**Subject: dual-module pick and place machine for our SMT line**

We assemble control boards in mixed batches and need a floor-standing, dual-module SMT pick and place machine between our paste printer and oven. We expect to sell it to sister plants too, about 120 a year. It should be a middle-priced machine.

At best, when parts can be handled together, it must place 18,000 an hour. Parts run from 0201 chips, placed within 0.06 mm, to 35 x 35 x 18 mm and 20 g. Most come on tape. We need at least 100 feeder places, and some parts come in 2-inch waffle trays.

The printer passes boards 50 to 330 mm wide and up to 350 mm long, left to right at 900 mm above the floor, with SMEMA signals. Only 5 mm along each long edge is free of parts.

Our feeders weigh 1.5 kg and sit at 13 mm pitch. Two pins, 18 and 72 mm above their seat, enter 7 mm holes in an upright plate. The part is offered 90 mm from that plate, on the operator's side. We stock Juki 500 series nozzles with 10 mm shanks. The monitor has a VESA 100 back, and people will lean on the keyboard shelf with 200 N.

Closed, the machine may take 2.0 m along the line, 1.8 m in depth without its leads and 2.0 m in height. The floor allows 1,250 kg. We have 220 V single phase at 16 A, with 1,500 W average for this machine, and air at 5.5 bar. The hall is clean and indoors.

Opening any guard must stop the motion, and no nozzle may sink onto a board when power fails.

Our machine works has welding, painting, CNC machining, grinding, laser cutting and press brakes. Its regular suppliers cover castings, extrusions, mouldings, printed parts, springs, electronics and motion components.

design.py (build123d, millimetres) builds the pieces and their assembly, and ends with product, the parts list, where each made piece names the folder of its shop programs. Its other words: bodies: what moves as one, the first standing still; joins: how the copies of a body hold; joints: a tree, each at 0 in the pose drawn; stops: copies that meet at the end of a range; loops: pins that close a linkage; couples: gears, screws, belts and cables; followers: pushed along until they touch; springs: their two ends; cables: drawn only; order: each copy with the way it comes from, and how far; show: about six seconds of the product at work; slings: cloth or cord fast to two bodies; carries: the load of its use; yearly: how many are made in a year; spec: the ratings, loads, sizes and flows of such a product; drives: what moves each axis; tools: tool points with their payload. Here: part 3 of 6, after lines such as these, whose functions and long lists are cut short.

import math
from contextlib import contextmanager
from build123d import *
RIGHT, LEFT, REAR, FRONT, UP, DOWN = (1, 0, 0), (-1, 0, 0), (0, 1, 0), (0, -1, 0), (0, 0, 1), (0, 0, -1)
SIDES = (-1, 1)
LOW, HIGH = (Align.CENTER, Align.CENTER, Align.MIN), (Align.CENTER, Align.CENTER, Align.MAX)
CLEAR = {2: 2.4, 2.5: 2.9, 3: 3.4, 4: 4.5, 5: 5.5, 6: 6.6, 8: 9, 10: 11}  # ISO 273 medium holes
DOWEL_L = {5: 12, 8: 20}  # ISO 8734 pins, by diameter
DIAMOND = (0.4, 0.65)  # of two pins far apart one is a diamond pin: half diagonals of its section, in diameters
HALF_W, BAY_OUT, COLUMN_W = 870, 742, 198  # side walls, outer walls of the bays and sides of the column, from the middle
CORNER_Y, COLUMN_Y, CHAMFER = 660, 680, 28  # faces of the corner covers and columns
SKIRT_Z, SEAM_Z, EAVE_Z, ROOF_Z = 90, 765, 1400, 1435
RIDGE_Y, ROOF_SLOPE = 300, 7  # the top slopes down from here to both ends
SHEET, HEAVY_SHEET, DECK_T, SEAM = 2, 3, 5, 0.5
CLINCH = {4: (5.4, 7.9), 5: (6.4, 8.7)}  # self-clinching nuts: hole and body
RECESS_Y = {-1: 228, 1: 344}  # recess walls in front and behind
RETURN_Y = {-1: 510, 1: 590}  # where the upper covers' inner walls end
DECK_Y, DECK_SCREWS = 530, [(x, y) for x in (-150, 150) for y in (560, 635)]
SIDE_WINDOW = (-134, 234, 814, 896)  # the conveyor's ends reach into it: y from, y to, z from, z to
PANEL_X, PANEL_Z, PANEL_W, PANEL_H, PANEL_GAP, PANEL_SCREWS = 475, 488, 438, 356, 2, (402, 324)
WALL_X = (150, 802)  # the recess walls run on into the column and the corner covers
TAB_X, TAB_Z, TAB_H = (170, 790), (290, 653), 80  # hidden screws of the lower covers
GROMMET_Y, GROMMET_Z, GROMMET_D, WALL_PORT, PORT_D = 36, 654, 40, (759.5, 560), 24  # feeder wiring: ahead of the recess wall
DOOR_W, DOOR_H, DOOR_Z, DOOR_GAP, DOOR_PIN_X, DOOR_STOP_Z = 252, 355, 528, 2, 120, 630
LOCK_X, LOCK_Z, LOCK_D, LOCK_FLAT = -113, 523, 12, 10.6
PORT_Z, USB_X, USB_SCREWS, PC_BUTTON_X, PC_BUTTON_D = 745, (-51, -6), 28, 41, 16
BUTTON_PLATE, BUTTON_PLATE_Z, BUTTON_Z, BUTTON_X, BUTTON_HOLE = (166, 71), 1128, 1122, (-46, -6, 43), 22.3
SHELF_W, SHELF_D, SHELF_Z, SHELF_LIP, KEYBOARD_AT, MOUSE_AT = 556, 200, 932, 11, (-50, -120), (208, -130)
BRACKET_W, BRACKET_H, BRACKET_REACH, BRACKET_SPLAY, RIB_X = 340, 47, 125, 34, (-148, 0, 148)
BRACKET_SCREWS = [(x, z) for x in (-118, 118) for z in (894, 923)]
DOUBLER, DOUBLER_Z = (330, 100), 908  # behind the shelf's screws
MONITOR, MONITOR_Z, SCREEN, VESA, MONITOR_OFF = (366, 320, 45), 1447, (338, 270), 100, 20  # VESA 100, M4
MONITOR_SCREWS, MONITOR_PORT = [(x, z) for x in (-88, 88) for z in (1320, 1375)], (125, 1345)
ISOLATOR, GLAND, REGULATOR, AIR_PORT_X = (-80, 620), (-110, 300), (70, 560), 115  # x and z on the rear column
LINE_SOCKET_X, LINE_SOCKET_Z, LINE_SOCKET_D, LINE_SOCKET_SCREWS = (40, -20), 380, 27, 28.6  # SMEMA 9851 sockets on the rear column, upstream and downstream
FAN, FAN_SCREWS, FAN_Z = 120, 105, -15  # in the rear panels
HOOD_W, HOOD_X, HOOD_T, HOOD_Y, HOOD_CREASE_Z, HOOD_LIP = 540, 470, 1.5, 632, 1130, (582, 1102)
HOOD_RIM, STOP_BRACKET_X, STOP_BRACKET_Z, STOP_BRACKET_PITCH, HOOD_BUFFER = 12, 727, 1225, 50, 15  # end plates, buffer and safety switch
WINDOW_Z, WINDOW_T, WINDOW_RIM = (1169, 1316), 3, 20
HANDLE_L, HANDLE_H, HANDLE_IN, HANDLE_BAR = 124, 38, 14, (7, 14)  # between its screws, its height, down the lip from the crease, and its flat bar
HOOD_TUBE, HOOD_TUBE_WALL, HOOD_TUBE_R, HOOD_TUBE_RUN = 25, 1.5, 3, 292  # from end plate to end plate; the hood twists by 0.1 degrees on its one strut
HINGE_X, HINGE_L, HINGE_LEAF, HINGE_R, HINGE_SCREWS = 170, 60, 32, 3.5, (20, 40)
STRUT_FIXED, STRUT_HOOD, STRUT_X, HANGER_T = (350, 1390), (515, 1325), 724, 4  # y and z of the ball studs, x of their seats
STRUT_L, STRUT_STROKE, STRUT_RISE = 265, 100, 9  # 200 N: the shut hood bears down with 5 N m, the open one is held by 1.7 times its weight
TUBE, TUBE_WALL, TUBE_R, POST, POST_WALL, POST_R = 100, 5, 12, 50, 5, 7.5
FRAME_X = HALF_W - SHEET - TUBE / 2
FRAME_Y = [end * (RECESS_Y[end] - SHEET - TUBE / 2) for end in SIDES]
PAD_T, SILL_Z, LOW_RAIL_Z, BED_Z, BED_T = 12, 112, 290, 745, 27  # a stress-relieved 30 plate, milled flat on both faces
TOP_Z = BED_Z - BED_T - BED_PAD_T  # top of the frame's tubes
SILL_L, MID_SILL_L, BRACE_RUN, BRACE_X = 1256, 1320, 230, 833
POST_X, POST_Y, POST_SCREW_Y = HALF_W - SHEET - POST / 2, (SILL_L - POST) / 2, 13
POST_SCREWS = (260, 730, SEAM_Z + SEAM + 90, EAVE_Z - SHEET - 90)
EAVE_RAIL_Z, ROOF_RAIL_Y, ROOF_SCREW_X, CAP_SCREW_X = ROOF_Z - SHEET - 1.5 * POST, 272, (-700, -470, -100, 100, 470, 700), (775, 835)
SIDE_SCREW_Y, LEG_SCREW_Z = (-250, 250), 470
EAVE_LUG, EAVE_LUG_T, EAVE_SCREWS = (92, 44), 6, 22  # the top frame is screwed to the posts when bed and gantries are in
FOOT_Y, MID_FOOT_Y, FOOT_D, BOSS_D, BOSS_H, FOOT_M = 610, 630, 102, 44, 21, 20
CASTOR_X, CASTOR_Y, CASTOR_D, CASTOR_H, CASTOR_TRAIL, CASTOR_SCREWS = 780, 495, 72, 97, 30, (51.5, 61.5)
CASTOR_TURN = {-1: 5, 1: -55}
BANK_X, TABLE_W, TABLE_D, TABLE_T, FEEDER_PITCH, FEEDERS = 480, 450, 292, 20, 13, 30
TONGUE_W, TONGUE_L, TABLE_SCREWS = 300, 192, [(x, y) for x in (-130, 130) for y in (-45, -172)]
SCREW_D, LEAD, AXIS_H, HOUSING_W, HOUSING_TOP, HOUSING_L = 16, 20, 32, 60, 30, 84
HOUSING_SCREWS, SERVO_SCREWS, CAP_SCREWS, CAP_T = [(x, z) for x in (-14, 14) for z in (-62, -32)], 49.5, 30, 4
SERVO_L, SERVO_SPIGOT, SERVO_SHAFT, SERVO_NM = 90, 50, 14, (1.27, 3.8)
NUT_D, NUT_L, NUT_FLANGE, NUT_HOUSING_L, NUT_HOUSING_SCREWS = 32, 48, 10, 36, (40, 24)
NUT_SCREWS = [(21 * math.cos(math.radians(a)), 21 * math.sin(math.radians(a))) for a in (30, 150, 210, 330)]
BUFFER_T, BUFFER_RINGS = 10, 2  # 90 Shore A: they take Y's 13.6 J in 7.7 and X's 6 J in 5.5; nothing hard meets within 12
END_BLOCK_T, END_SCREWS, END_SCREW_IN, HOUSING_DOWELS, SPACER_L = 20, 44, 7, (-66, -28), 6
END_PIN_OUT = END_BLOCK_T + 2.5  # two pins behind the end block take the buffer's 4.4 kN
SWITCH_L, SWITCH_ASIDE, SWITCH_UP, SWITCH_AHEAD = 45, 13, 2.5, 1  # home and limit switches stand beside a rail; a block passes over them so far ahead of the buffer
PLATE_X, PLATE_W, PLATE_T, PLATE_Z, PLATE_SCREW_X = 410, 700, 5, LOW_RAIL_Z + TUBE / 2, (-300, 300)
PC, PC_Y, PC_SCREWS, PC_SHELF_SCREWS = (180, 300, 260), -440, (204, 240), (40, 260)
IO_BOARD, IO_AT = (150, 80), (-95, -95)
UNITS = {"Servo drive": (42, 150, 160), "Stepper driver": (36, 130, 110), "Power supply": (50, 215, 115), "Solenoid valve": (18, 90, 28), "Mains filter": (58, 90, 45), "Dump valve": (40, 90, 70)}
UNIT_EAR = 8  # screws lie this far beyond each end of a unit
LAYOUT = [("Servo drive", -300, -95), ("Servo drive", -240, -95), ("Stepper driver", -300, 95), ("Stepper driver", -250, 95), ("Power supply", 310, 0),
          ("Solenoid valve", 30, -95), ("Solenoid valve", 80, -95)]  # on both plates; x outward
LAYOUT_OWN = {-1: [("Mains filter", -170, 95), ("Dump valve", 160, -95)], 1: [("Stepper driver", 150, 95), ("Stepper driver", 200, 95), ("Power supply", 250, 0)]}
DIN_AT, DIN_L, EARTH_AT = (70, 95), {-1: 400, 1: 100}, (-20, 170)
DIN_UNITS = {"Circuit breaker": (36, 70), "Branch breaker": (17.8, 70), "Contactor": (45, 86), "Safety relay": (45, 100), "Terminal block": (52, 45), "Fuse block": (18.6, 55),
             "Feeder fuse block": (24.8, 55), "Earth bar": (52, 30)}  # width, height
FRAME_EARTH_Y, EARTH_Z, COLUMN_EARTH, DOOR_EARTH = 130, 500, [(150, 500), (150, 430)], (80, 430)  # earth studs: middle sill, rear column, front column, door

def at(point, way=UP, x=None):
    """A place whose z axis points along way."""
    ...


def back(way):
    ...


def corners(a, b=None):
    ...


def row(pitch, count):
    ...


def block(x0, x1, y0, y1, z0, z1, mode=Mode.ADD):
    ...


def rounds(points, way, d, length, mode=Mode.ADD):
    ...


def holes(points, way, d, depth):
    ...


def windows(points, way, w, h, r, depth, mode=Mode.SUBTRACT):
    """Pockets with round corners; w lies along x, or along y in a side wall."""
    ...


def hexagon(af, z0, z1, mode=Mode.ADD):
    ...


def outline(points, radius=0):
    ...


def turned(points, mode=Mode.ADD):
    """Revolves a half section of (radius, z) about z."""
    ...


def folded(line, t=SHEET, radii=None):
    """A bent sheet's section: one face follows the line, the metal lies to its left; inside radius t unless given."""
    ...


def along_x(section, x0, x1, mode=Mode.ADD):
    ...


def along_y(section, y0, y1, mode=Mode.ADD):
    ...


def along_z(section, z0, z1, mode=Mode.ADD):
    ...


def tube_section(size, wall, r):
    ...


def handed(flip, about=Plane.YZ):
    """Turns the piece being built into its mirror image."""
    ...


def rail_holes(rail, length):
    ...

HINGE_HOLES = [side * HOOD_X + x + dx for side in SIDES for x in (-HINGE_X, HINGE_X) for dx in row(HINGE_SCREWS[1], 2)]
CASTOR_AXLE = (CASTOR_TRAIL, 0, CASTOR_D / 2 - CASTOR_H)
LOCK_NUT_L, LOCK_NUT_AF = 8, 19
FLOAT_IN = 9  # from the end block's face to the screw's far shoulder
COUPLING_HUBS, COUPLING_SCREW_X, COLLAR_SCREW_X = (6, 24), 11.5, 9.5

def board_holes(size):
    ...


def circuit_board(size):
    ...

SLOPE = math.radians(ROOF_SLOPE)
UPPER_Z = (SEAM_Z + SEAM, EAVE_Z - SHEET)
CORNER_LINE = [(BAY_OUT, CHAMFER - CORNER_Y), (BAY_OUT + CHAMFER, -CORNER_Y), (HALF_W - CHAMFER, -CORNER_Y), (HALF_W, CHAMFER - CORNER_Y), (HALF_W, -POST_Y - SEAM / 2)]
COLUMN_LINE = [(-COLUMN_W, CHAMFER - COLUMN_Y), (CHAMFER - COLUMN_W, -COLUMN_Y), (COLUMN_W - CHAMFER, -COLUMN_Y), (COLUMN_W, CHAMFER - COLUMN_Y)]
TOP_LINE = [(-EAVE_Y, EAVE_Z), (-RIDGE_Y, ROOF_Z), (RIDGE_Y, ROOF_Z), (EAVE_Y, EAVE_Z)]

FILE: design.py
def leave_tabs(y):
    """Cuts the flange that lies on a recess wall back to its two tabs."""
    edges = [SKIRT_Z, *[z + side * TAB_H / 2 for z in TAB_Z for side in SIDES], SEAM_Z]
    for z0, z1 in zip(edges[::2], edges[1::2]):
        block(-HALF_W, HALF_W, y - 2 * SHEET - 1, y, z0, z1, Mode.SUBTRACT)


def lower_corner(side, end):
    wall = -RECESS_Y[end]
    with BuildPart() as cover:
        along_z(folded([(WALL_X[1], wall), (BAY_OUT, wall), *CORNER_LINE]), SKIRT_Z, SEAM_Z)
        leave_tabs(wall)
        holes([(TAB_X[1], wall, z) for z in TAB_Z], FRONT, CLEAR[5], SHEET)
        holes([(HALF_W, -POST_Y - POST_SCREW_Y, z) for z in POST_SCREWS[:2]], LEFT, CLEAR[5], SHEET)
        holes([(BAY_OUT, wall - GROMMET_Y, GROMMET_Z)], RIGHT, GROMMET_D, SHEET)
        handed(side * end > 0)
    return cover.part


def make_front_left_lower_corner():
    return lower_corner(-1, -1)


def make_front_right_lower_corner():
    return lower_corner(1, -1)


def make_rear_left_lower_corner():
    return lower_corner(-1, 1)


def make_rear_right_lower_corner():
    return lower_corner(1, 1)


def upper_corner(end):
    """Its screw holes lie evenly from both ends, so that it stands left or right."""
    height = UPPER_Z[1] - UPPER_Z[0]
    with BuildPart() as cover:
        along_z(folded([(BAY_OUT + 24, -RETURN_Y[end]), (BAY_OUT, -RETURN_Y[end]), *CORNER_LINE]), -height / 2, height / 2)
        holes([(HALF_W, -POST_Y - POST_SCREW_Y, z - sum(UPPER_Z) / 2) for z in POST_SCREWS[2:]], LEFT, CLEAR[5], SHEET)
    return cover.part


def make_front_upper_corner():
    return upper_corner(-1)


def make_rear_upper_corner():
    return upper_corner(1)


SIDE_Y = POST_Y - SEAM / 2
LOWER_SIDE_SCREWS = [(side * (POST_Y - POST_SCREW_Y), z) for side in SIDES for z in (SILL_Z + TUBE / 2, POST_SCREWS[1])] + [(0, SILL_Z + TUBE / 2), *[(y, LEG_SCREW_Z) for y in FRAME_Y]]
UPPER_SIDE_SCREWS = [(side * (POST_Y - POST_SCREW_Y), z) for side in SIDES for z in POST_SCREWS[2:]] + [(y, EAVE_RAIL_Z) for y in SIDE_SCREW_Y]


def make_lower_side_panel():
    with BuildPart() as panel:
        block(0, SHEET, -SIDE_Y, SIDE_Y, SKIRT_Z, SEAM_Z)
        holes([(0, y, z) for y, z in LOWER_SIDE_SCREWS], RIGHT, CLEAR[5], SHEET)
    return panel.part


def make_upper_side_panel():
    y0, y1, z0, z1 = SIDE_WINDOW
    top = [(y, z - SHEET - SEAM) for y, z in [(-SIDE_Y, EAVE_Z), *TOP_LINE, (SIDE_Y, EAVE_Z)]]
    with BuildPart() as panel:
        along_x(outline([(-SIDE_Y, UPPER_Z[0]), (SIDE_Y, UPPER_Z[0]), *top[::-1]]), 0, SHEET)
        windows([(0, (y0 + y1) / 2, (z0 + z1) / 2)], RIGHT, y1 - y0, z1 - z0, 8, SHEET)
        holes([(0, y, z) for y, z in UPPER_SIDE_SCREWS], RIGHT, CLEAR[5], SHEET)
    return panel.part


def chamfered(half_w, half_l):
    return [(x * a, y * b) for x, y in ((-1, -1), (1, -1), (1, 1), (-1, 1)) for a, b in [(half_w, half_l - CHAMFER), (half_w - CHAMFER, half_l)][:: x * y]]


CAP_X = (BAY_OUT + HALF_W) / 2


def make_side_cap():
    with BuildPart() as cap:
        along_x(folded([(CORNER_Y, EAVE_Z), *TOP_LINE[::-1], (-CORNER_Y, EAVE_Z)]), BAY_OUT - CAP_X, HALF_W - CAP_X)
        along_z(outline(chamfered(HALF_W - CAP_X, CORNER_Y)), EAVE_Z - 10, ROOF_Z, Mode.INTERSECT)
        holes([(x - CAP_X, end * ROOF_RAIL_Y, ROOF_Z) for x in CAP_SCREW_X for end in SIDES], DOWN, CLEAR[5], SHEET)
    return cap.part


ROOF_SCREWS = [(x, end * ROOF_RAIL_Y, ROOF_Z) for x in ROOF_SCREW_X for end in SIDES] + [(x, end * y, EAVE_Z) for x, y in DECK_SCREWS[1::2] for end in SIDES]


def make_roof():
    with BuildPart() as roof:
        along_x(folded([(COLUMN_Y, EAVE_Z), *TOP_LINE[::-1], (-COLUMN_Y, EAVE_Z)]), -COLUMN_W, COLUMN_W)
        along_z(outline(chamfered(COLUMN_W, COLUMN_Y)), EAVE_Z - 10, ROOF_Z, Mode.INTERSECT)
        block(SEAM - BAY_OUT, BAY_OUT - SEAM, SHEET - RIDGE_Y, RIDGE_Y - SHEET, ROOF_Z - SHEET, ROOF_Z)
        holes(ROOF_SCREWS + [(x, end * (RIDGE_Y - HINGE_SCREWS[0]), ROOF_Z) for x in HINGE_HOLES for end in SIDES], DOWN, CLEAR[5], SHEET)
    return roof.part


def make_recess_wall():
    """Flat, so that it serves all four bays; notched for the bed and the feeder table."""
    under, gap, sill = BED_Z - BED_T - 2, 2, BAY_OUT + SHEET
    steps = [(BAY_OUT, TOP_Z), (BAY_OUT, SEAM_Z), (BANK_X + TABLE_W / 2 + gap, SEAM_Z), (BANK_X + TABLE_W / 2 + gap, BED_Z - 1), (BANK_X + TONGUE_W / 2 + gap + 3, BED_Z - 1), (BANK_X + TONGUE_W / 2 + gap + 3, under)]
    inner = [(2 * BANK_X - x, z) for x, z in steps[:1:-1]] + [(COLUMN_W, SEAM_Z), (COLUMN_W, TOP_Z)]
    with BuildPart() as wall:
        along_y(outline([(WALL_X[0], SKIRT_Z), (sill, SKIRT_Z), (sill, SILL_Z + TUBE + 8), (WALL_X[1], SILL_Z + TUBE + 8), (WALL_X[1], TOP_Z), *steps, *inner, (WALL_X[0], TOP_Z)]), 0, SHEET)
        windows([(PANEL_X, 0, PANEL_Z)], REAR, PANEL_W + 2 * PANEL_GAP, PANEL_H + 2 * PANEL_GAP, 5, SHEET)
        holes([(x, 0, z) for x in TAB_X for z in TAB_Z], REAR, CLEAR[5], SHEET)
        holes([(WALL_PORT[0], 0, WALL_PORT[1])], REAR, PORT_D, SHEET)
    return wall.part


def access_panel(vented):
    with BuildPart() as panel:
        windows([(0, 0, 0)], REAR, PANEL_W, PANEL_H, 3, SHEET, Mode.ADD)
        holes([(x, 0, z) for x, z in corners(*PANEL_SCREWS)], REAR, CLEAR[5], SHEET)
        if vented:
            holes([(x, 0, FAN_Z + z) for x, z in corners(FAN_SCREWS)], REAR, CLEAR[4], SHEET)
            for z in row(9, 12):
                windows([(0, 0, FAN_Z + z)], REAR, 2 * round(math.sqrt((FAN / 2 - 3) ** 2 - z**2)), 5, 2.5, SHEET)
    return panel.part


def make_access_panel():
    return access_panel(False)


def make_fan_panel():
    return access_panel(True)


def grommet(hole):
    r = hole / 2
    with BuildPart() as ring:
        turned([(r - 4, -2), (r + 3, -2), (r + 3, 0), (r, 0), (r, SHEET), (r + 1.2, SHEET), (r + 0.2, SHEET + 2), (r - 4, SHEET + 2)])
    return ring.part


# ---------------------------------------------------------------- columns


def lower_column(end):
    wall = -RECESS_Y[end]
    with BuildPart() as column:
        along_z(folded([(-WALL_X[0], wall), (-COLUMN_W, wall), *COLUMN_LINE, (COLUMN_W, wall), (WALL_X[0], wall)]), SKIRT_Z, SEAM_Z)
        leave_tabs(wall)
        holes([(side * TAB_X[0], wall, z) for side in SIDES for z in TAB_Z], FRONT, CLEAR[5], SHEET)
        if end < 0:
            windows([(0, -COLUMN_Y, DOOR_Z)], REAR, DOOR_W + 2 * DOOR_GAP, DOOR_H + 2 * DOOR_GAP, 5, SHEET)
            windows([(x, -COLUMN_Y, PORT_Z) for x in USB_X], REAR, 15, 8, 1, SHEET)
            holes([(x + dx, -COLUMN_Y, PORT_Z) for x in USB_X for dx in row(USB_SCREWS, 2)], REAR, CLEAR[3], SHEET)
            holes([(PC_BUTTON_X, -COLUMN_Y, PORT_Z)], REAR, PC_BUTTON_D + 0.2, SHEET)
        else:
            holes([(ISOLATOR[0], -COLUMN_Y, ISOLATOR[1])], REAR, 10, SHEET)
            holes([(AIR_PORT_X, -COLUMN_Y, REGULATOR[1])], REAR, PORT_D, SHEET)
            holes([(ISOLATOR[0] + x, -COLUMN_Y, ISOLATOR[1] + z) for x, z in corners(36)], REAR, CLEAR[4], SHEET)
            holes([(GLAND[0], -COLUMN_Y, GLAND[1])], REAR, 20.2, SHEET)
            holes([(REGULATOR[0] + x, -COLUMN_Y, REGULATOR[1] + 62) for x in row(28, 2)], REAR, CLINCH[4][0], SHEET)
            holes([(x, -COLUMN_Y, LINE_SOCKET_Z) for x in LINE_SOCKET_X], REAR, LINE_SOCKET_D + 0.5, SHEET)
            holes([(x + dx, -COLUMN_Y, LINE_SOCKET_Z + dz) for x in LINE_SOCKET_X for dx, dz in corners(LINE_SOCKET_SCREWS)], REAR, CLEAR[3], SHEET)
    return column.part


def make_front_lower_column():
    return lower_column(-1)


def make_rear_lower_column():
    return lower_column(1)


def upper_column(end):
    with BuildPart() as column:
        along_z(folded([(-COLUMN_W, -RETURN_Y[end]), *COLUMN_LINE, (COLUMN_W, -RETURN_Y[end])]), *UPPER_Z)
        holes([(x, -COLUMN_Y, BUTTON_Z) for x in BUTTON_X], REAR, BUTTON_HOLE, SHEET)
        if end < 0:
            holes([(x, -COLUMN_Y, z) for x, z in BRACKET_SCREWS + MONITOR_SCREWS], REAR, CLEAR[5], SHEET)
            holes([(MONITOR_PORT[0], -COLUMN_Y, MONITOR_PORT[1])], REAR, PORT_D, SHEET)  # for the monitor's leads
    return column.part


def make_front_upper_column():
    return upper_column(-1)


def make_rear_upper_column():
    return upper_column(1)


def deck(hole):
    """Welded into an end of a column."""
    x, y, cut = COLUMN_W - SHEET, COLUMN_Y - SHEET, CHAMFER - 1
    with BuildPart() as plate:
        along_z(outline([(-x, -DECK_Y), (-x, cut - y), (cut - x, -y), (x - cut, -y), (x, cut - y), (x, -DECK_Y)], 3), 0, DECK_T)
        holes([(x, -y, 0) for x, y in DECK_SCREWS], UP, hole, DECK_T)
        windows([(0, 15 - COLUMN_Y, 0)], UP, 200, 110, 8, DECK_T)  # room for the sockets and their leads
    return plate.part


def make_deck():
    return deck(5)


def make_column_floor():
    return deck(CLEAR[5])


def make_door():
    with BuildPart() as door:
        windows([(0, 0, 0)], REAR, DOOR_W, DOOR_H, 3, SHEET, Mode.ADD)
        with BuildSketch(Plane.XZ) as hole:
            with Locations((LOCK_X, LOCK_Z - DOOR_Z)):
                Circle(LOCK_D / 2 + 0.1)
                Rectangle(LOCK_FLAT + 0.2, 2 * LOCK_D, mode=Mode.INTERSECT)
        extrude(hole.sketch, amount=-SHEET, mode=Mode.SUBTRACT)
    return door.part


def make_door_stop():
    with BuildPart() as stop:
        windows([(0, 0, 0)], REAR, 36, 60, 3, SHEET, Mode.ADD)
    return stop.part


def make_door_hinge_pin():
    with BuildPart() as half:
        turned([(0, -20), (2.5, -19), (5, -15), (5, 0), (2.75, 0), (2.75, 13), (0, 13)])
        block(-4, 4, -5, -2.8, -20, 0)  # the weld's land
    return half.part


def make_door_hinge_socket():
    with BuildPart() as half:
        turned([(2.8, 0), (5, 0), (5, 15), (2.5, 19), (0, 20), (0, 14), (2.8, 14)])
        block(-4, 4, -5, -3, 0, 20)
    return half.part


def make_lock_body():
    with BuildPart() as body:
        Cylinder(LOCK_D / 2, 9, align=HIGH)
        Box(LOCK_FLAT, LOCK_D, 9, align=HIGH, mode=Mode.INTERSECT)
        Cone(7.5, 6.5, 2, align=LOW)
        Hole(4.05)
    return body.part


def make_lock_plug():
    with BuildPart() as plug:
        rounds([(0, 0, 2)], DOWN, 8, 11.2)
        block(-2.5, 2.5, -2.5, 2.5, -9.2, -11.2)
        block(-0.8, 0.8, -3, 3, 2, -5, Mode.SUBTRACT)  # keyway
    return plug.part


def make_lock_cam():
    """Cranked forward, to pass a seam's width behind the column's sheet."""
    with BuildPart() as cam:
        along_y(folded([(7, -9.2), (-11, -9.2), (-11, -SHEET - SEAM), (-24, -SHEET - SEAM)], 2, [0.5, 0.5]), -6, 6)
        block(-2.5, 2.5, -2.5, 2.5, -9, -12, Mode.SUBTRACT)
    return cam.part


def make_button_plate():
    with BuildPart() as plate:
        windows([(0, 0, BUTTON_PLATE_Z)], FRONT, *BUTTON_PLATE, 3, 1, Mode.ADD)
        holes([(x, 0, BUTTON_Z) for x in BUTTON_X], FRONT, BUTTON_HOLE, 1)
    return plate.part


def button_body(d, bezel, high, deep):
    """The bezel seats on z = 0; behind it the thread and the contacts."""
    with BuildPart() as body:
        turned([(0, -deep), (d / 2 - 2, -deep), (d / 2 - 2, -14), (d / 2, -14), (d / 2, 0), (bezel / 2, 0), (bezel / 2, high - 1), (bezel / 2 - 1, high), (0.4 * d, high), (0.4 * d, -3), (0, -3)])
    return body.part


def button_cap(d, high):
    with BuildPart() as cap:
        rounds([(0, 0, -1)], UP, 0.8 * d - 0.1, high + 1.5)
        fillet(cap.edges().sort_by(Axis.Z)[-1], 1)
    return cap.part


def make_stop_mushroom():
    with BuildPart() as head:
        turned([(0, 1), (8.75, 1), (8.75, 17), (20, 17), (20, 30), (0, 30)])
        fillet(head.edges().sort_by(Axis.Z)[-1], 5)
    return head.part


def make_usb_socket():
    """Its front lies behind the panel at z = 0."""
    with BuildPart() as socket:
        windows([(0, 0, 0)], DOWN, USB_SCREWS + 9, 11, 5.5, 8, Mode.ADD)
        windows([(0, 0, 0)], DOWN, 18, 11, 2, 32, Mode.ADD)
        block(-7.2, 7.2, -3.5, 3.5, 0, SHEET)
        block(-6.3, 6.3, -2.6, 2.6, SHEET, -8, Mode.SUBTRACT)
        block(-5.5, 5.5, 0.2, 2, 1, -8)
        holes([(x, 0, 0) for x in row(USB_SCREWS, 2)], DOWN, 3, 8)
    return socket.part


def make_shelf():
    top = SHELF_Z + SHELF_LIP
    with BuildPart() as shelf:
        along_x(folded([(-SHELF_D, top), (-SHELF_D, SHELF_Z), (0, SHELF_Z), (0, top)]), -SHELF_W / 2, SHELF_W / 2)
    return shelf.part


def make_shelf_bracket():
    half = BRACKET_W / 2
    with BuildPart() as bracket:
        along_x(folded([(0, SHELF_Z - BRACKET_H), (0, SHELF_Z), (-BRACKET_REACH, SHELF_Z)]), -half - BRACKET_SPLAY, half + BRACKET_SPLAY)
        plan = [(half, 0), (half, -12), (half + BRACKET_SPLAY, -BRACKET_REACH)]
        along_z(outline(plan + [(-x, y) for x, y in plan[::-1]]), SHELF_Z - BRACKET_H, SHELF_Z, Mode.INTERSECT)
        holes([(x, 0, z) for x, z in BRACKET_SCREWS], FRONT, CLEAR[5], SHEET)
    return bracket.part


def make_shelf_doubler():
    """Welded inside the column; it spreads the pull of a hand that leans on the shelf."""
    with BuildPart() as doubler:
        windows([(0, 0, DOUBLER_Z)], REAR, *DOUBLER, 3, DECK_T, Mode.ADD)
        holes([(x, 0, z) for x, z in BRACKET_SCREWS], REAR, 5, DECK_T)
    return doubler.part


def make_shelf_rib():
    """The origin is the bracket's inside corner."""
    reach, high = BRACKET_REACH - 8, BRACKET_H - 5
    with BuildPart() as rib:
        along_x(outline([(0, -high), (0, -4), (-4, 0), (-reach, 0), (-reach, -4), (-4, -high)]), -SHEET / 2, SHEET / 2)
    return rib.part


def make_keyboard():
    with BuildPart() as keyboard:
        windows([(0, 0, 0)], UP, 442, 135, 8, 18, Mode.ADD)
        for x0, columns in ((-204, 15), (86, 3), (148, 4)):
            with Locations((x0 + (columns - 1) * 19 / 2, 0, 18)):
                with GridLocations(19, 19, columns, 6):
                    Box(16, 16, 7, align=LOW)
    return keyboard.part


def make_mouse():
    with BuildPart() as mouse:
        for z, wide, long in ((0, 58, 106), (14, 63, 112), (30, 52, 86), (40, 22, 36)):
            with BuildSketch(Plane.XY.offset(z)):
                Ellipse(wide / 2, long / 2)
        loft()
    return mouse.part

def make_monitor_bracket():
    foot, crown = MONITOR_SCREWS[-1][0] + 12, VESA / 2 + 18
    with BuildPart() as bracket:
        line = [(foot, 0), (crown - HEAVY_SHEET, 0), (crown - HEAVY_SHEET, HEAVY_SHEET - MONITOR_OFF)]
        along_z(folded(line + [(-x, y) for x, y in line[::-1]], HEAVY_SHEET), MONITOR_SCREWS[0][1] - 15, MONITOR_Z + VESA / 2 + 15)
        holes([(x, 0, z) for x, z in MONITOR_SCREWS], FRONT, CLINCH[5][0], HEAVY_SHEET)
        holes([(x, -MONITOR_OFF, MONITOR_Z + z) for x, z in corners(VESA)], REAR, CLEAR[4], HEAVY_SHEET)
    return bracket.part


def make_monitor_case():
    """Its back is z = 0 and it faces +z."""
    wide, high, deep = MONITOR
    with BuildPart() as case:
        windows([(0, 0, 0)], UP, 280, 220, 20, deep - 22, Mode.ADD)
        windows([(0, 0, deep - 22)], UP, wide, high, 4, 22, Mode.ADD)
        windows([(0, -high / 2, deep - 22)], UP, 36, 10, 5, 22, Mode.ADD)  # the power key's lobe
        windows([(0, 7, deep)], DOWN, SCREEN[0] + 3, SCREEN[1] + 3, 1, 4)
        holes([(x, y, 0) for x, y in corners(VESA)], UP, 4, 9)
    return case.part


def make_monitor_screen():
    with BuildPart() as screen:
        block(-SCREEN[0] / 2, SCREEN[0] / 2, 7 - SCREEN[1] / 2, 7 + SCREEN[1] / 2, MONITOR[2] - 4, MONITOR[2] - 2)
    return screen.part


# ---------------------------------------------------------------- hoods: x from the hood's middle

HINGE_AXIS = Vector(-RIDGE_Y, ROOF_Z + HINGE_R)  # y and z, as are the points below
DOWN_SLOPE, OFF_SLOPE = Vector(-math.cos(SLOPE), -math.sin(SLOPE)), Vector(-math.sin(SLOPE), math.cos(SLOPE))


def on_slope(run, under=0):
    return HINGE_AXIS + DOWN_SLOPE * run - OFF_SLOPE * (HINGE_R + under)


def slope_z(y, under=0):
    start = on_slope(0, under)
    return start.Y + (y - start.X) * math.tan(SLOPE)


CREASE, LIP_END = Vector(-HOOD_Y, HOOD_CREASE_Z), Vector(-HOOD_LIP[0], HOOD_LIP[1])
DOWN_LIP = (LIP_END - CREASE).normalized()
OFF_LIP = Vector(DOWN_LIP.Y, -DOWN_LIP.X)
HOOD_BEND = 5


def side_view(x, point):
    return (x, point.X, point.Y)


HANDLE_FEET = [side_view(x, CREASE + DOWN_LIP * HANDLE_IN) for x in row(HANDLE_L, 2)]
HOOD_HINGE_HOLES = [side_view(x + dx, on_slope(HINGE_SCREWS[0])) for x in (-HINGE_X, HINGE_X) for dx in row(HINGE_SCREWS[1], 2)]


def make_hood():
    with BuildPart() as hood:
        along_x(folded([on_slope(5), (-HOOD_Y, slope_z(-HOOD_Y)), CREASE, LIP_END], HOOD_T, [HOOD_BEND, HOOD_T]), -HOOD_W / 2, HOOD_W / 2)
        windows([(0, -HOOD_Y, sum(WINDOW_Z) / 2)], REAR, HOOD_W - 2 * WINDOW_RIM, WINDOW_Z[1] - WINDOW_Z[0] - 2 * WINDOW_RIM, 8, HOOD_T)
        holes(HANDLE_FEET, side_view(0, -OFF_LIP), CLEAR[4], HOOD_T)
        holes(HOOD_HINGE_HOLES, side_view(0, -OFF_SLOPE), CLEAR[5], HOOD_T)
    return hood.part


def make_hood_end_plate():
    y, rim = HOOD_T - HOOD_Y, HOOD_T + HOOD_RIM - HOOD_Y
    lip = LIP_END - OFF_LIP * HOOD_T
    knee = lip + DOWN_LIP * ((y - lip.X) / DOWN_LIP.X)
    edge = [on_slope(12, HOOD_T), (y + 7, slope_z(y + 7, HOOD_T)), (y, slope_z(y, HOOD_T) - 7), (y, knee.Y + 3), knee + DOWN_LIP * 3, lip]
    with BuildPart() as plate:
        along_x(outline([*edge, lip - OFF_LIP * 6, (rim, knee.Y + 8), (rim, WINDOW_Z[1]), (rim + 50, slope_z(rim + 50, 36)), on_slope(12, HOOD_T + 6)]), -HOOD_T / 2, HOOD_T / 2)
    return plate.part


def make_hood_tube():
    with BuildPart() as tube:
        along_x(tube_section(HOOD_TUBE, HOOD_TUBE_WALL, HOOD_TUBE_R), HOOD_T - HOOD_W / 2, HOOD_W / 2 - HOOD_T)
    return tube.part


def make_strut_lug():
    """Welded under the hood; the origin is the ball stud."""
    y, z = -STRUT_HOOD[0], STRUT_HOOD[1]
    with BuildPart() as lug:
        along_x(outline([(-12, -12), (12, -12), *[(dy, slope_z(y + dy, HOOD_T) - z) for dy in (60, -60)]]), -HANGER_T / 2, HANGER_T / 2)
        holes([(-HANGER_T / 2, 0, 0)], RIGHT, 6, HANGER_T)
    return lug.part


def make_window():
    with BuildPart() as window:
        block(-HOOD_W / 2, HOOD_W / 2, -WINDOW_T, 0, *WINDOW_Z)
    return window.part


def make_bow_handle():
    half, top = HANDLE_L / 2, HANDLE_H - HANDLE_BAR[0] / 2
    with BuildPart() as handle:
        with BuildLine(Plane.XZ) as bow:
            FilletPolyline((-half, 0), (-half, top), (half, top), (half, 0), radius=15)
        with BuildSketch(Plane((-half, 0, 0))):
            RectangleRounded(*HANDLE_BAR, 2)
        sweep(path=bow.wire())
        holes([(x, 0, 0) for x in (-half, half)], UP, 4, 10)
    return handle.part


def make_handle_strip():
    """Lies behind the hood's lip, under the handle's screws."""
    with BuildPart() as strip:
        windows([(0, 0, 0)], UP, HANDLE_L + 36, 18, 3, HEAVY_SHEET, Mode.ADD)
        holes([(x, 0, 0) for x in row(HANDLE_L, 2)], UP, CLEAR[4], HEAVY_SHEET)
    return strip.part


def hinge_leaf(moving):
    """The pin lies along x through the origin; the fixed leaf, with the pin, lies toward +y."""
    way, third = -1 if moving else 1, HINGE_L / 6
    with BuildPart() as leaf:
        block(-HINGE_L / 2, HINGE_L / 2, way * (HINGE_R + 1), way * HINGE_LEAF, -HINGE_R, SHEET - HINGE_R)
        for x0, x1 in [(0.05 - third, third - 0.05)] if moving else [(-HINGE_L / 2, -third), (third, HINGE_L / 2)]:
            block(x0, x1, 0, way * HINGE_LEAF, -HINGE_R, SHEET - HINGE_R)
            rounds([(x0, 0, 0)], RIGHT, 2 * HINGE_R, x1 - x0)
        rounds([(-HINGE_L / 2, 0, 0)], RIGHT, 3 + 0.06 * moving, HINGE_L, Mode.SUBTRACT if moving else Mode.ADD)
        holes([(x, way * HINGE_SCREWS[0], -HINGE_R) for x in row(HINGE_SCREWS[1], 2)], UP, CLEAR[5], SHEET)
    return leaf.part


BUFFER_Y = HOOD_T + HOOD_BUFFER - HOOD_Y


def make_hood_stop_bracket():
    """Welded to an upper corner's inner wall, which is x = 0."""
    reach = BAY_OUT - STOP_BRACKET_X
    with BuildPart() as bracket:
        along_z(folded([(-reach - 12, 0), (0, 0), (0, 24)], HEAVY_SHEET), -STOP_BRACKET_PITCH / 2 - 15, STOP_BRACKET_PITCH / 2 + 15)
        for d, z in zip((4, 8), row(STOP_BRACKET_PITCH, 2)):
            holes([(-reach, 0, z)], REAR, d, HEAVY_SHEET)
    return bracket.part


def make_hood_buffer():
    with BuildPart() as buffer:
        Cylinder(7.5, HOOD_BUFFER, align=LOW)
        Cylinder(2, 10, align=HIGH)
    return buffer.part


def make_ball_stud():
    with BuildPart() as stud:
        hexagon(8, 0, 3)
        turned([(0, -10), (3, -10), (3, 0), (2.1, 0), (2.1, STRUT_RISE), (0, STRUT_RISE)])
        with Locations((0, 0, STRUT_RISE)):
            Sphere(4)
    return stud.part


def ball_socket(way):
    rounds([(0, 0, -2.4)], UP, 13, 8)
    rounds([(0, 0, 0)], (way, 0, 0), 8, 16)
    block(-6.5, 6.5, -6.5, 6.5, -2.4, -5, Mode.SUBTRACT)
    Sphere(4.05, mode=Mode.SUBTRACT)


def make_strut_tube():
    """From its ball's middle along +x."""
    with BuildPart() as tube:
        ball_socket(1)
        rounds([(16, 0, 0)], RIGHT, 15, 130)
        holes([(22, 0, 0)], RIGHT, 12, STRUT_STROKE + 8)
        holes([(22, 0, 0)], RIGHT, 6.1, 130)
    return tube.part


def make_strut_rod():
    """From its ball's middle along -x; the piston ends the stroke."""
    length = STRUT_L - STRUT_STROKE - 22
    with BuildPart() as rod:
        ball_socket(-1)
        rounds([(-16, 0, 0)], LEFT, 6, length - 16)
        rounds([(-length, 0, 0)], RIGHT, 11.9, 8)
    return rod.part


# ---------------------------------------------------------------- electrics and air

PLATE_D, PLATE_Y = FRAME_Y[1] - FRAME_Y[0] + 60, sum(FRAME_Y) / 2


def unit_screws(name):
    return row(UNITS[name][1] + 2 * UNIT_EAR, 2)


def din_screws(side):
    return row(DIN_L[side] - 16, 2)


def electrical_plate(side):
    with BuildPart() as plate:
        windows([(0, 0, 0)], UP, PLATE_W, PLATE_D, 6, PLATE_T, Mode.ADD)
        holes([(x, y - PLATE_Y, 0) for x in PLATE_SCREW_X for y in FRAME_Y], UP, CLEAR[5], PLATE_T)
        holes([(side * x, y + dy, 0) for name, x, y in LAYOUT + LAYOUT_OWN[side] for dy in unit_screws(name)], UP, 4, PLATE_T)
        holes([(side * DIN_AT[0] + x, DIN_AT[1], 0) for x in din_screws(side)], UP, 4, PLATE_T)
        holes([(side * EARTH_AT[0], EARTH_AT[1], 0)], UP, 5, PLATE_T)
        holes([(side * IO_AT[0] + x, IO_AT[1] + y, 0) for x, y in board_holes(IO_BOARD)], UP, 3, PLATE_T)
    return plate.part


def make_left_electrical_plate():
    return electrical_plate(-1)


def make_right_electrical_plate():
    return electrical_plate(1)


def cabinet_unit(name):
    """A cased unit on its two ears, with a terminal strip along the top."""
    wide, long, high = UNITS[name]
    with BuildPart() as unit:
        Box(wide, long, high - 10, align=LOW)
        Box(10, long - 30, high, align=LOW)
        Box(wide, long + 4 * UNIT_EAR, 2, align=LOW)
        holes([(0, y, 0) for y in unit_screws(name)], UP, CLEAR[4], 2)
    return unit.part


def make_io_board():
    return circuit_board(IO_BOARD)


def din_rail(side):
    line = [(-17.5, 6.5), (-13.5, 6.5), (-13.5, 0)]
    with BuildPart() as rail:
        along_x(folded(line + [(-y, z) for y, z in line[::-1]], 1, [0.3] * 4), -DIN_L[side] / 2, DIN_L[side] / 2)
        holes([(x, 0, 0) for x in din_screws(side)], UP, CLEAR[4], 1)
    return rail.part


def din_unit(name):
    """Clips on a 35 mm top hat rail to EN 60715; z = 0 under the rail."""
    wide, high = DIN_UNITS[name]
    with BuildPart() as unit:
        block(-wide / 2, wide / 2, -40, 40, 3, 0.7 * high)
        block(-wide / 2, wide / 2, -22, 22, 3, high)
        block(-wide, wide, -17.5, 17.5, 6.5, 7.5, Mode.SUBTRACT)
        block(-wide, wide, -16.9, 16.9, 0, 7.5, Mode.SUBTRACT)
    return unit.part


STUD_FLANGE_D, STUD_FLANGE, LUG_L = 13, 1, 18


def make_earth_stud():
    """The wide flange stays bare and carries the whole toothed washer."""
    with BuildPart() as stud:
        Cylinder(STUD_FLANGE_D / 2, STUD_FLANGE, align=LOW)
        Cylinder(2.5, STUD_FLANGE + 8, align=LOW)
    return stud.part


def make_earth_washer():
    with BuildPart() as washer:
        Cylinder(5, 0.6, align=LOW)
        Hole(2.65)
        with PolarLocations(5, 10):
            Box(2, 1, 0.6, align=LOW, mode=Mode.SUBTRACT)
    return washer.part


def make_earth_lug():
    with BuildPart() as lug:
        Cylinder(5, 0.8, align=LOW)
        block(-2, 2, 0, -LUG_L, 0, 0.8)
        rounds([(0, -LUG_L / 2, 2.7)], FRONT, 5.4, LUG_L / 2)
        holes([(0, 0, 0)], UP, 5.3, 0.8)
    return lug.part


def make_computer_shelf():
    with BuildPart() as shelf:
        windows([(0, 0, 0)], UP, PC_SCREWS[0] + 26, PC[1], 6, PLATE_T, Mode.ADD)
        holes([(x, y, 0) for x, y in corners(*PC_SHELF_SCREWS)], UP, CLEAR[5], PLATE_T)
        holes([(x, y, 0) for x, y in corners(*PC_SCREWS)], UP, 5, PLATE_T)
    return shelf.part


def make_computer():
    wide, long, high = PC
    with BuildPart() as case:
        block(-wide / 2, wide / 2, -long / 2, long / 2, 6, high)
        for side in SIDES:
            block(side * (wide / 2 - 15), side * wide / 2, -long / 2, long / 2, 0, 6)
            block(side * wide / 2, side * (PC_SCREWS[0] / 2 + 8), -long / 2, long / 2, 0, 2)
        windows([(0, -long / 2, z) for z in range(40, 140, 10)], REAR, 120, 5, 2.5, 2)
        holes([(x, y, 0) for x, y in corners(*PC_SCREWS)], UP, CLEAR[5], 2)
    return case.part


def make_fan_frame():
    with BuildPart() as frame:
        windows([(0, 0, 0)], UP, FAN, FAN, 6, 25, Mode.ADD)
        holes([(0, 0, 0)], UP, 115.6, 25)
        with PolarLocations(0, 2, start_angle=45, angular_range=180):
            Box(118, 5, 3, align=LOW)
        turned([(0, 0), (21, 0), (21, 3), (4, 3), (4, 20), (0, 20)])
        holes([(x, y, 0) for x, y in corners(FAN_SCREWS)], UP, 4, 25)
    return frame.part


def make_fan_rotor():
    with BuildPart() as rotor:
        rounds([(0, 0, 3.1)], UP, 42, 21)
        with PolarLocations(37, 7):
            with Locations((0, 0, 14)):
                Box(35, 22, 1.5, rotation=(40, 0, 0))
        holes([(0, 0, 0)], UP, 8.1, 20.1)
    return rotor.part


def make_isolator_front():
    with BuildPart() as front:
        windows([(0, 0, 0)], UP, 48, 48, 3, 5, Mode.ADD)
        rounds([(0, 0, 5)], UP, 29, 5)
        windows([(0, 0, 10)], UP, 9, 34, 4, 15, Mode.ADD)
        holes([(x, y, 0) for x, y in corners(36)], UP, CLEAR[4], 5)
    return front.part


def make_isolator_body():
    with BuildPart() as body:
        windows([(0, 0, -SHEET)], DOWN, 43, 43, 3, 38, Mode.ADD)
        Cylinder(3, SHEET, align=HIGH)
        holes([(x, y, -SHEET) for x, y in corners(36)], DOWN, 4, 12)
    return body.part


def make_line_socket():
    """Its flange lies behind the panel at z = 0."""
    with BuildPart() as socket:
        windows([(0, 0, 0)], DOWN, 36.5, 36.5, 4, 5, Mode.ADD)
        turned([(0, -16), (11, -16), (11, 0), (LINE_SOCKET_D / 2, 0), (LINE_SOCKET_D / 2, 13), (10, 13), (10, 2), (0, 2)])
        holes([(x, y, 0) for x, y in corners(LINE_SOCKET_SCREWS)], DOWN, 3, 5)
    return socket.part


def make_cable_gland():
    with BuildPart() as gland:
        hexagon(24, 0, 5)
        turned([(0, -10), (10, -10), (10, 5), (11.5, 5), (11.5, 20), (8, 25), (0, 25)])
        Hole(5)
    return gland.part


def make_filter_regulator():
    """Hangs by its bracket, whose back is y = 0; with bowl, knob and gauge."""
    with BuildPart() as unit:
        block(-22, 22, -2, 0, 0, 70)
        block(-22, 22, -44, 0, -20, 20)
        rounds([(0, -23, -20)], DOWN, 34, 70)
        rounds([(0, -26, 20)], UP, 28, 32)
        rounds([(0, -44, 0)], FRONT, 38, 14)
        holes([(x, 0, 62) for x in row(28, 2)], FRONT, CLEAR[4], 2)
    return unit.part


# ---------------------------------------------------------------- standard fasteners

KEY = {2: 1.5, 2.5: 2, 3: 2.5, 4: 3, 5: 4, 6: 5, 8: 6, 10: 8}
CAP_HEAD = {2: 3.8, 2.5: 4.5, 3: 5.5, 4: 7, 5: 8.5, 6: 10, 8: 13, 10: 16}


def cap_screw(m, length):
    with BuildPart() as screw:
        r = CAP_HEAD[m] / 2
        turned([(0, -length), (m / 2, -length), (m / 2, 0), (r, 0), (r, 0.9 * m), (r - 0.1 * m, m), (0, m)])
        hexagon(KEY[m], 0.45 * m, m, Mode.SUBTRACT)
    return screw.part


def button_screw(m, length):
    r, high = 0.95 * m, 0.55 * m
    with BuildPart() as screw:
        turned([(0, -length), (m / 2, -length), (m / 2, 0), (r, 0), (r, 0.15 * high), (0.75 * r, 0.7 * high), (0.45 * r, high), (0, high)])
        hexagon(KEY[m] * 0.8, 0.3 * high, high, Mode.SUBTRACT)
    return screw.part


def countersunk_screw(m, length):
    with BuildPart() as screw:
        turned([(0, -length), (m / 2, -length), (m / 2, -0.62 * m), (1.12 * m, 0), (0, 0)])
        hexagon(KEY[m] * 0.8, -0.4 * m, 0, Mode.SUBTRACT)
    return screw.part


def set_screw(m, length):
    with BuildPart() as screw:
        turned([(0, -length), (0.38 * m, -length), (m / 2, 0.12 * m - length), (m / 2, 0), (0, 0)])
        hexagon(m / 2, -m / 2, 0, Mode.SUBTRACT)
    return screw.part


def tapping_screw(d, length):
    with BuildPart() as screw:
        turned([(0, -length), (0.2, -length), (d / 2, 0.8 * d - length), (d / 2, 0), (0.95 * d, 0), (0.95 * d, 0.5 * d), (0.64 * d, 0.83 * d), (0, 0.83 * d)])
    return screw.part


def shoulder_screw(d, length, m, thread):
    """The shoulder's end is z = 0."""
    top = length + 0.75 * d
    with BuildPart() as screw:
        turned([(0, -thread), (m / 2, -thread), (m / 2, 0), (d / 2, 0), (d / 2, length), (0.9 * d, length), (0.9 * d, top), (0, top)])
        hexagon(d / 2, top - 0.4 * d, top, Mode.SUBTRACT)
    return screw.part


def dowel_pin(d):
    """Its lead of 15 degrees is at z = 0; the rounded end is struck."""
    lead = 0.2 * d
    with BuildPart() as pin:
        rounds([(0, 0, lead)], UP, d, DOWEL_L[d] - lead)
        fillet(pin.edges().sort_by(Axis.Z)[-1], 0.08 * d)
        Cone(d / 2 - lead * math.tan(math.radians(15)), d / 2, lead, align=LOW)
    return pin.part


def diamond_pin(d):
    """Its free half is relieved along x, and bears on two narrow lands."""
    (across, along), half = [share * d for share in DIAMOND], DOWEL_L[d] / 2
    blank = dowel_pin(d)
    with BuildPart() as pin:
        add(blank)
        with BuildSketch(Plane.XY.offset(half)):
            Circle(d)
            Polygon((across, 0), (0, along), (-across, 0), (0, -along), align=None, mode=Mode.SUBTRACT)
        extrude(amount=half, mode=Mode.SUBTRACT)
    return pin.part


def clinch_nut(m):
    """Its body stands on z = 0, its shank goes down into the sheet."""
    with BuildPart() as nut:
        Cylinder(CLINCH[m][1] / 2, 2, align=LOW)
        Cylinder(CLINCH[m][0] / 2, 0.9, align=HIGH)
        Hole(m / 2)
    return nut.part


def hexagon_nut(m, af, high):
    with BuildPart() as nut:
        hexagon(af, 0, high)
        Hole(m / 2)
    return nut.part

# ---------------------------------------------------------------- assembly: each copy is listed as it goes in
# Screws, studs and set screws of the gantries, heads and conveyor are set with medium thread locker.

PLACES, BODIES, JOINS, FASTENERS = {}, {"frame": []}, [], {}
JOINTS, DRIVES, COUPLES, STOPS, LOOPS, FOLLOWERS, SPRINGS, SLINGS, TOOLS = ([] for _ in range(9))
FRAMES, STEPS = [(Location(), "frame")], [[]]
HALF_TURN = Rot(0, 0, 180)
FACING = {-1: Location(), 1: HALF_TURN}  # what is drawn for the front, turned to either end
HAND, END = {-1: "left", 1: "right"}, {-1: "front", 1: "rear"}
QUARTERS = [(side, end) for end in SIDES for side in SIDES]


def spot(point):
    return [round(v, 3) for v in (FRAMES[-1][0] * Pos(point)).position]


def heading(way):
    return [round(v, 5) for v in Plane(FRAMES[-1][0]).from_local_coords(Vector(way)) - FRAMES[-1][0].position]


@contextmanager
def within(place=Location(), body=None):
    """Places and directions inside count from this place, and copies belong to this body."""
    FRAMES.append((FRAMES[-1][0] * place, body or FRAMES[-1][1]))
    yield
    FRAMES.pop()


def copy(name, place=Location(), body=None):
    PLACES.setdefault(name, []).append(FRAMES[-1][0] * place)
    BODIES.setdefault(body or FRAMES[-1][1], []).append(f"{name}-{len(PLACES[name])}")
    return f"{name}-{len(PLACES[name])}"


def step(names, *moves, **words):
    """The moves are pairs of direction and length, from the copies' place outward."""
    ways = [(heading(way), length) for way, length in zip(moves[::2], moves[1::2])]
    if len(ways) == 1:
        words |= {"from": ways[0][0], "travel": ways[0][1]}
    elif ways:
        words["path"] = [[round(v * length, 3) for v in way] for way, length in ways]
    STEPS[-1].append({"put": names, **words})
    return names


def put(name, places, *moves, body=None, **words):
    return step([copy(name, place, body) for place in places], *moves, **words)


def one(name, place, *moves, **words):
    return put(name, [place], *moves, **words)[0]


@contextmanager
def group(name, *moves):
    """What is listed inside is built aside, and then goes in as one."""
    STEPS.append([])
    yield
    steps = STEPS.pop()
    STEPS[-1].append({"group": name, "steps": steps})
    step(["@" + name], *moves)


def join(kind, names, others):
    JOINS.extend([a, b, kind] for a in names for b in others)


def screws(kind, m, length, points, way, *then, singly=False, **words):
    """The points lie under the heads, which look along way."""
    name = f"{kind} screw M{m}x{length}"
    FASTENERS[name] = {"bought": f"{dict(Cap='ISO4762', Button='ISO7380', Countersunk='ISO10642', Set='ISO4026', Panel='ISO7380')[kind]} M{m}x{length}"}
    for batch in [[p] for p in points] if singly else [points]:
        put(name, [at(p, way) for p in batch], way, length + 0.5, *then, **words)


def joint(name, kind, on, point, axis, limits=None, **words):
    JOINTS.append({"name": name, "type": kind, "on": on, "moves": name, "at": spot(point), "axis": heading(axis), **({"range": limits} if limits else {}), **words})


def drive(name, by, rated, peak, speed):
    DRIVES.append({"joint": name, "by": list(by), "rated": round(rated, 3), "peak": round(peak, 3), "speed": speed, "brake": False})


def stop(name, value, *between):
    STOPS.append({"joint": name, "at": value, "between": list(between)})


def dowels(d, points, way, host, *then, relieved=None):
    """Pressed half way into the host, whose face the points lie in. Diamond pins are relieved along the line to their round partners."""
    name = f"{'Diamond' if relieved else 'Dowel'} pin {d}x{DOWEL_L[d]}"
    join("press", put(name, [at(p, way, relieved) * Pos(0, 0, -DOWEL_L[d] / 2) for p in points], way, DOWEL_L[d], *then), [host])


def end_switches(points, way, seat):
    """A limit switch at the motor's end and a home switch at the other; the points lie in the rail's seat, and the lock nuts so far behind it."""
    for name, point in zip(("Limit switch", "Home switch"), points):
        with within(at(point, back(way))):
            one(name, Pos(0, 0, -SWITCH_UP), UP, SWITCH_L + 5)
            one("Nut M8x1", Pos(0, 0, seat), UP, SWITCH_L - seat + 5)


def clinch(m, points, way, sheet):
    join("press", put(f"Clinch nut M{m}", [at(p, way) for p in points], way, 5), [sheet])


def earth(place, host=None):
    """A lug on a toothed washer and bare metal: on a stud that is welded to the host, or else under a screw."""
    with within(place):
        if host:
            join("weld", put("Earth stud", [Location()], UP, 10), [host])
        for name, z in (("Earth washer", 0), ("Earth lug", 0.6), ("Nut M5" if host else "Earth screw", 1.4)):
            one(name, Pos(0, 0, z + STUD_FLANGE * bool(host)), UP, 15)


def build_frame():
    """MIG welded in a fixture and stress relieved; the bed pads are milled level and tapped afterwards."""
    foot, mid, lines = SILL_Z + TUBE, SILL_Z + TUBE / 2, (-FRAME_X, 0, FRAME_X)
    left, right = put("Sill", [Pos(side * FRAME_X, 0, mid) * FACING[-side] for side in SIDES])
    sills = dict(zip(lines, (left, one("Middle sill", Pos(0, 0, mid), UP, 200), right)))
    legs = dict(zip([(x, y) for x in lines for y in FRAME_Y], put("Leg", [Pos(x, y, foot) for x in lines for y in FRAME_Y], UP, 200)))
    for (x, y), leg in legs.items():
        join("weld", [leg], [sills[x]])
    for y in FRAME_Y:
        for side in SIDES:
            join("weld", put("Low rail", [Pos(0, y, LOW_RAIL_Z) * FACING[-side]], UP, 500), [legs[0, y], legs[side * FRAME_X, y]])
    tops = put("Top rail", [Pos(0, y, TOP_Z - TUBE / 2) * FACING[end] for end, y in zip(SIDES, FRAME_Y)], UP, 200)
    for top, y in zip(tops, FRAME_Y):
        join("weld", [top], [legs[x, y] for x in lines])
    join("weld", put("Tie", [Pos(x, sum(FRAME_Y) / 2, TOP_Z - TUBE / 2) for x in lines], UP, 200), tops)
    for top, y in zip(tops, FRAME_Y):
        join("weld", put("Bed pad", [Pos(x, y, TOP_Z) for x in lines], UP, 50), [top])
    for side, end in QUARTERS:
        y, sill = FRAME_Y[end > 0], sills[side * FRAME_X]
        middle = BRACE_RUN / 2 - POST / 2 / math.sqrt(2)
        brace = Plane((side * BRACE_X, y + end * (TUBE / 2 + middle), foot + middle), x_dir=(0, -end, 1), z_dir=(-end, 0, 0)).location
        join("weld", put("Brace", [brace], (side, 0, 0), 100), [sill, legs[side * FRAME_X, y]])
        join("weld", put("Corner post", [Pos(side * POST_X, end * POST_Y, foot) * FACING[-side]], UP, 100), [sill])
        under = SILL_Z - PAD_T
        pad = Pos(side * FRAME_X, end * FOOT_Y, under) * FACING[end] * (Pos(0, 0, PAD_T) * Rot(0, 180, 0) if side * end > 0 else Location())
        pads = put("Corner pad", [pad], DOWN, 50)
        join("weld", pads, [sill, one("Foot boss", Pos(side * FRAME_X, end * FOOT_Y, under - BOSS_H), DOWN, 50)])
    for end in SIDES:
        pads = put("Middle pad", [Pos(0, end * MID_FOOT_Y, SILL_Z - PAD_T)], DOWN, 50)
        join("weld", pads, [sills[0], one("Foot boss", Pos(0, end * MID_FOOT_Y, SILL_Z - PAD_T - BOSS_H), DOWN, 50)])
    earth(Pos(0, FRAME_EARTH_Y, foot), sills[0])


def fit_top_frame():
    """A weldment of its own, lowered between the posts."""
    eaves, inner = [], POST_X - POST / 2
    with group("top frame", UP, 100):
        for side in SIDES:
            eaves += put("Eave rail", [Pos(side * POST_X, 0, EAVE_RAIL_Z) * FACING[-side]], UP, 200)
            lugs = [at((side * inner, end * POST_Y, EAVE_RAIL_Z), (-side, 0, 0), (0, end, 0)) for end in SIDES]
            join("weld", eaves[-1:], put("Eave lug", lugs, (-side, 0, 0), 20))
        for end in SIDES:
            with within(FACING[end]):
                rail = put("Roof rail", [Pos(0, -ROOF_RAIL_Y, EAVE_RAIL_Z + POST)], UP, 100)
                join("weld", rail, eaves + put("Strut hanger", [Pos(x, -STRUT_FIXED[0], STRUT_FIXED[1]) for x in (-STRUT_X - HANGER_T, STRUT_X)], FRONT, 100))
    for side in SIDES:
        screws("Cap", 6, 12, [(side * (inner - EAVE_LUG_T), end * POST_Y, EAVE_RAIL_Z + z) for end in SIDES for z in row(EAVE_SCREWS, 2)], (-side, 0, 0))


def fit_feet():
    for side, end in QUARTERS:
        with within(Pos(side * CASTOR_X, end * CASTOR_Y, SILL_Z - PAD_T)):
            swivel = Rot(0, 0, CASTOR_TURN[side])
            axle = swivel * at(CASTOR_AXLE, REAR)
            step([copy("Castor plate"), copy("Castor fork", swivel), copy("Castor axle", axle), copy("Castor wheel", axle)], DOWN, 60)
            for x, y in corners(*CASTOR_SCREWS):
                screws("Cap", 8, 12, [(x, y, -4)], DOWN, Vector(x, y).normalized(), 60)
    nut_z = SILL_Z - PAD_T - BOSS_H - 18
    for x, y in [(x, end * (FOOT_Y if x else MID_FOOT_Y)) for x in (-FRAME_X, 0, FRAME_X) for end in SIDES]:
        with within(Pos(x, y, 0)), group(f"foot at {x:.0f} {y}", DOWN, 100):
            step([copy("Levelling foot"), copy("Foot pad")])
            one("Nut M20", Pos(0, 0, nut_z), UP, 100)


def guide(name, rail, length, place, blocks, body, screw):
    """A rail with its screws; the blocks, at these places along it, then slide on from its end."""
    with within(place):
        one(name, Location(), UP, 30)
        screws("Cap", *screw, [(x, 0, rail["h"] - rail["sink"]) for x in rail_holes(rail, length)], UP)
        return [one(name + " block", Pos(x, 0, 0), RIGHT, length / 2 - x + rail["block_l"], body=body) for x in blocks]


def buffer(host, face, way):
    """Rings glued one on another; gives the one that the nut meets."""
    for k in range(BUFFER_RINGS):
        ring = one("Buffer", at(Vector(face) + Vector(way) * k * BUFFER_T, way), way, 20)
        join("glue", [ring], [host])
        host = ring
    return host


def screw_drive(axis, name, span, origin, way, nut_at, limits, hosts):
    """Housing, screw with its nut, end block, coupling and servo; the nut rides with the body that the axis moves."""
    rotor, base = axis + " screw", FRAMES[-1][1]
    with within(at(origin, way, tuple(Vector(UP).cross(Vector(way))))):
        dowels(5, [(0, -AXIS_H, z) for z in HOUSING_DOWELS], REAR, hosts[0])
        one("Motor housing", Location(), REAR, 40)
        screws("Cap", 5, 20, [(x, 10 - AXIS_H, z) for x, z in HOUSING_SCREWS], REAR)
        for z in (-16, -8):
            step([copy("Fixed bearing outer ring", Pos(0, 0, z)), copy("Fixed bearing inner ring", Pos(0, 0, z), rotor)], UP, 30)
        cap = one("Bearing cap", Location(), UP, 20)
        screws("Cap", 4, 12, [(x, y, CAP_T) for x, y in corners(CAP_SCREWS)], UP)
        near = buffer(cap, (0, 0, CAP_T), UP)
        with group(axis + " ball screw", UP, 70, REAR, 60):
            screw, nut = step([copy(name + " ball screw", body=rotor), copy(name + " ball nut", Pos(0, 0, nut_at), axis)])
            with within(Pos(0, 0, nut_at), axis):
                one("Nut housing", Pos(0, 0, NUT_FLANGE), UP, span + 30 - nut_at)
                screws("Cap", 4, 20, [(x, y, 0) for x, y in NUT_SCREWS], DOWN)
        one("Bearing spacer", Pos(0, 0, -16 - SPACER_L), DOWN, 80, body=rotor)
        with within(Pos(0, 0, -16 - SPACER_L - LOCK_NUT_L), rotor):
            one("Bearing lock nut", Location(), DOWN, 80)
            screws("Set", 3, 4, [(0, 10, LOCK_NUT_L / 2)], REAR)
        with within(Pos(0, 0, span)):
            with group(axis + " end block", UP, 50):
                far = buffer(one("End block", Location()), (0, 0, 0), DOWN)
            screws("Cap", 5, 40, [(x, 30 - AXIS_H, END_SCREW_IN) for x in row(END_SCREWS, 2)], REAR)
            dowels(5, [(x, -AXIS_H, END_PIN_OUT) for x in row(END_SCREWS, 2)], REAR, hosts[1])
            _, ring = step([copy("Floating bearing outer ring", Pos(0, 0, FLOAT_IN)), copy("Floating bearing inner ring", Pos(0, 0, FLOAT_IN), rotor)], UP, 30)
            join("snap", [one("Circlip 10", Pos(0, 0, FLOAT_IN + 8), UP, 20, body=rotor)], [screw])
        coupling = one("Coupling", Pos(0, 0, 17 - HOUSING_L), DOWN, 60, body=rotor)
        servo = step([copy("Servo motor", Pos(0, 0, -HOUSING_L)), copy("Servo shaft", Pos(0, 0, -HOUSING_L), rotor)], DOWN, 34)
        screws("Cap", 5, 16, [(x, y, -HOUSING_L - 7) for x, y in corners(SERVO_SCREWS)], DOWN, singly=True)
        screws("Cap", 3, 10, [(COUPLING_SCREW_X, 3, 17 - HOUSING_L + z) for z in COUPLING_HUBS], REAR, body=rotor)
        join("clamp", [coupling], [screw, servo[1]])
        joint(axis, "slide", base, (0, 0, nut_at), UP, limits)
        joint(rotor, "hinge", base, (0, 0, 0), UP)
        COUPLES.append({"follows": rotor, "drive": axis, "ratio": -360 / LEAD, "between": [screw, nut], "unit": True})
        drive(axis, servo, *[2000 * math.pi * 0.9 * torque / LEAD for torque in SERVO_NM], 3000 * LEAD // 60)
        stop(axis, limits[0], nut, near)
        stop(axis, limits[1], nut, far)
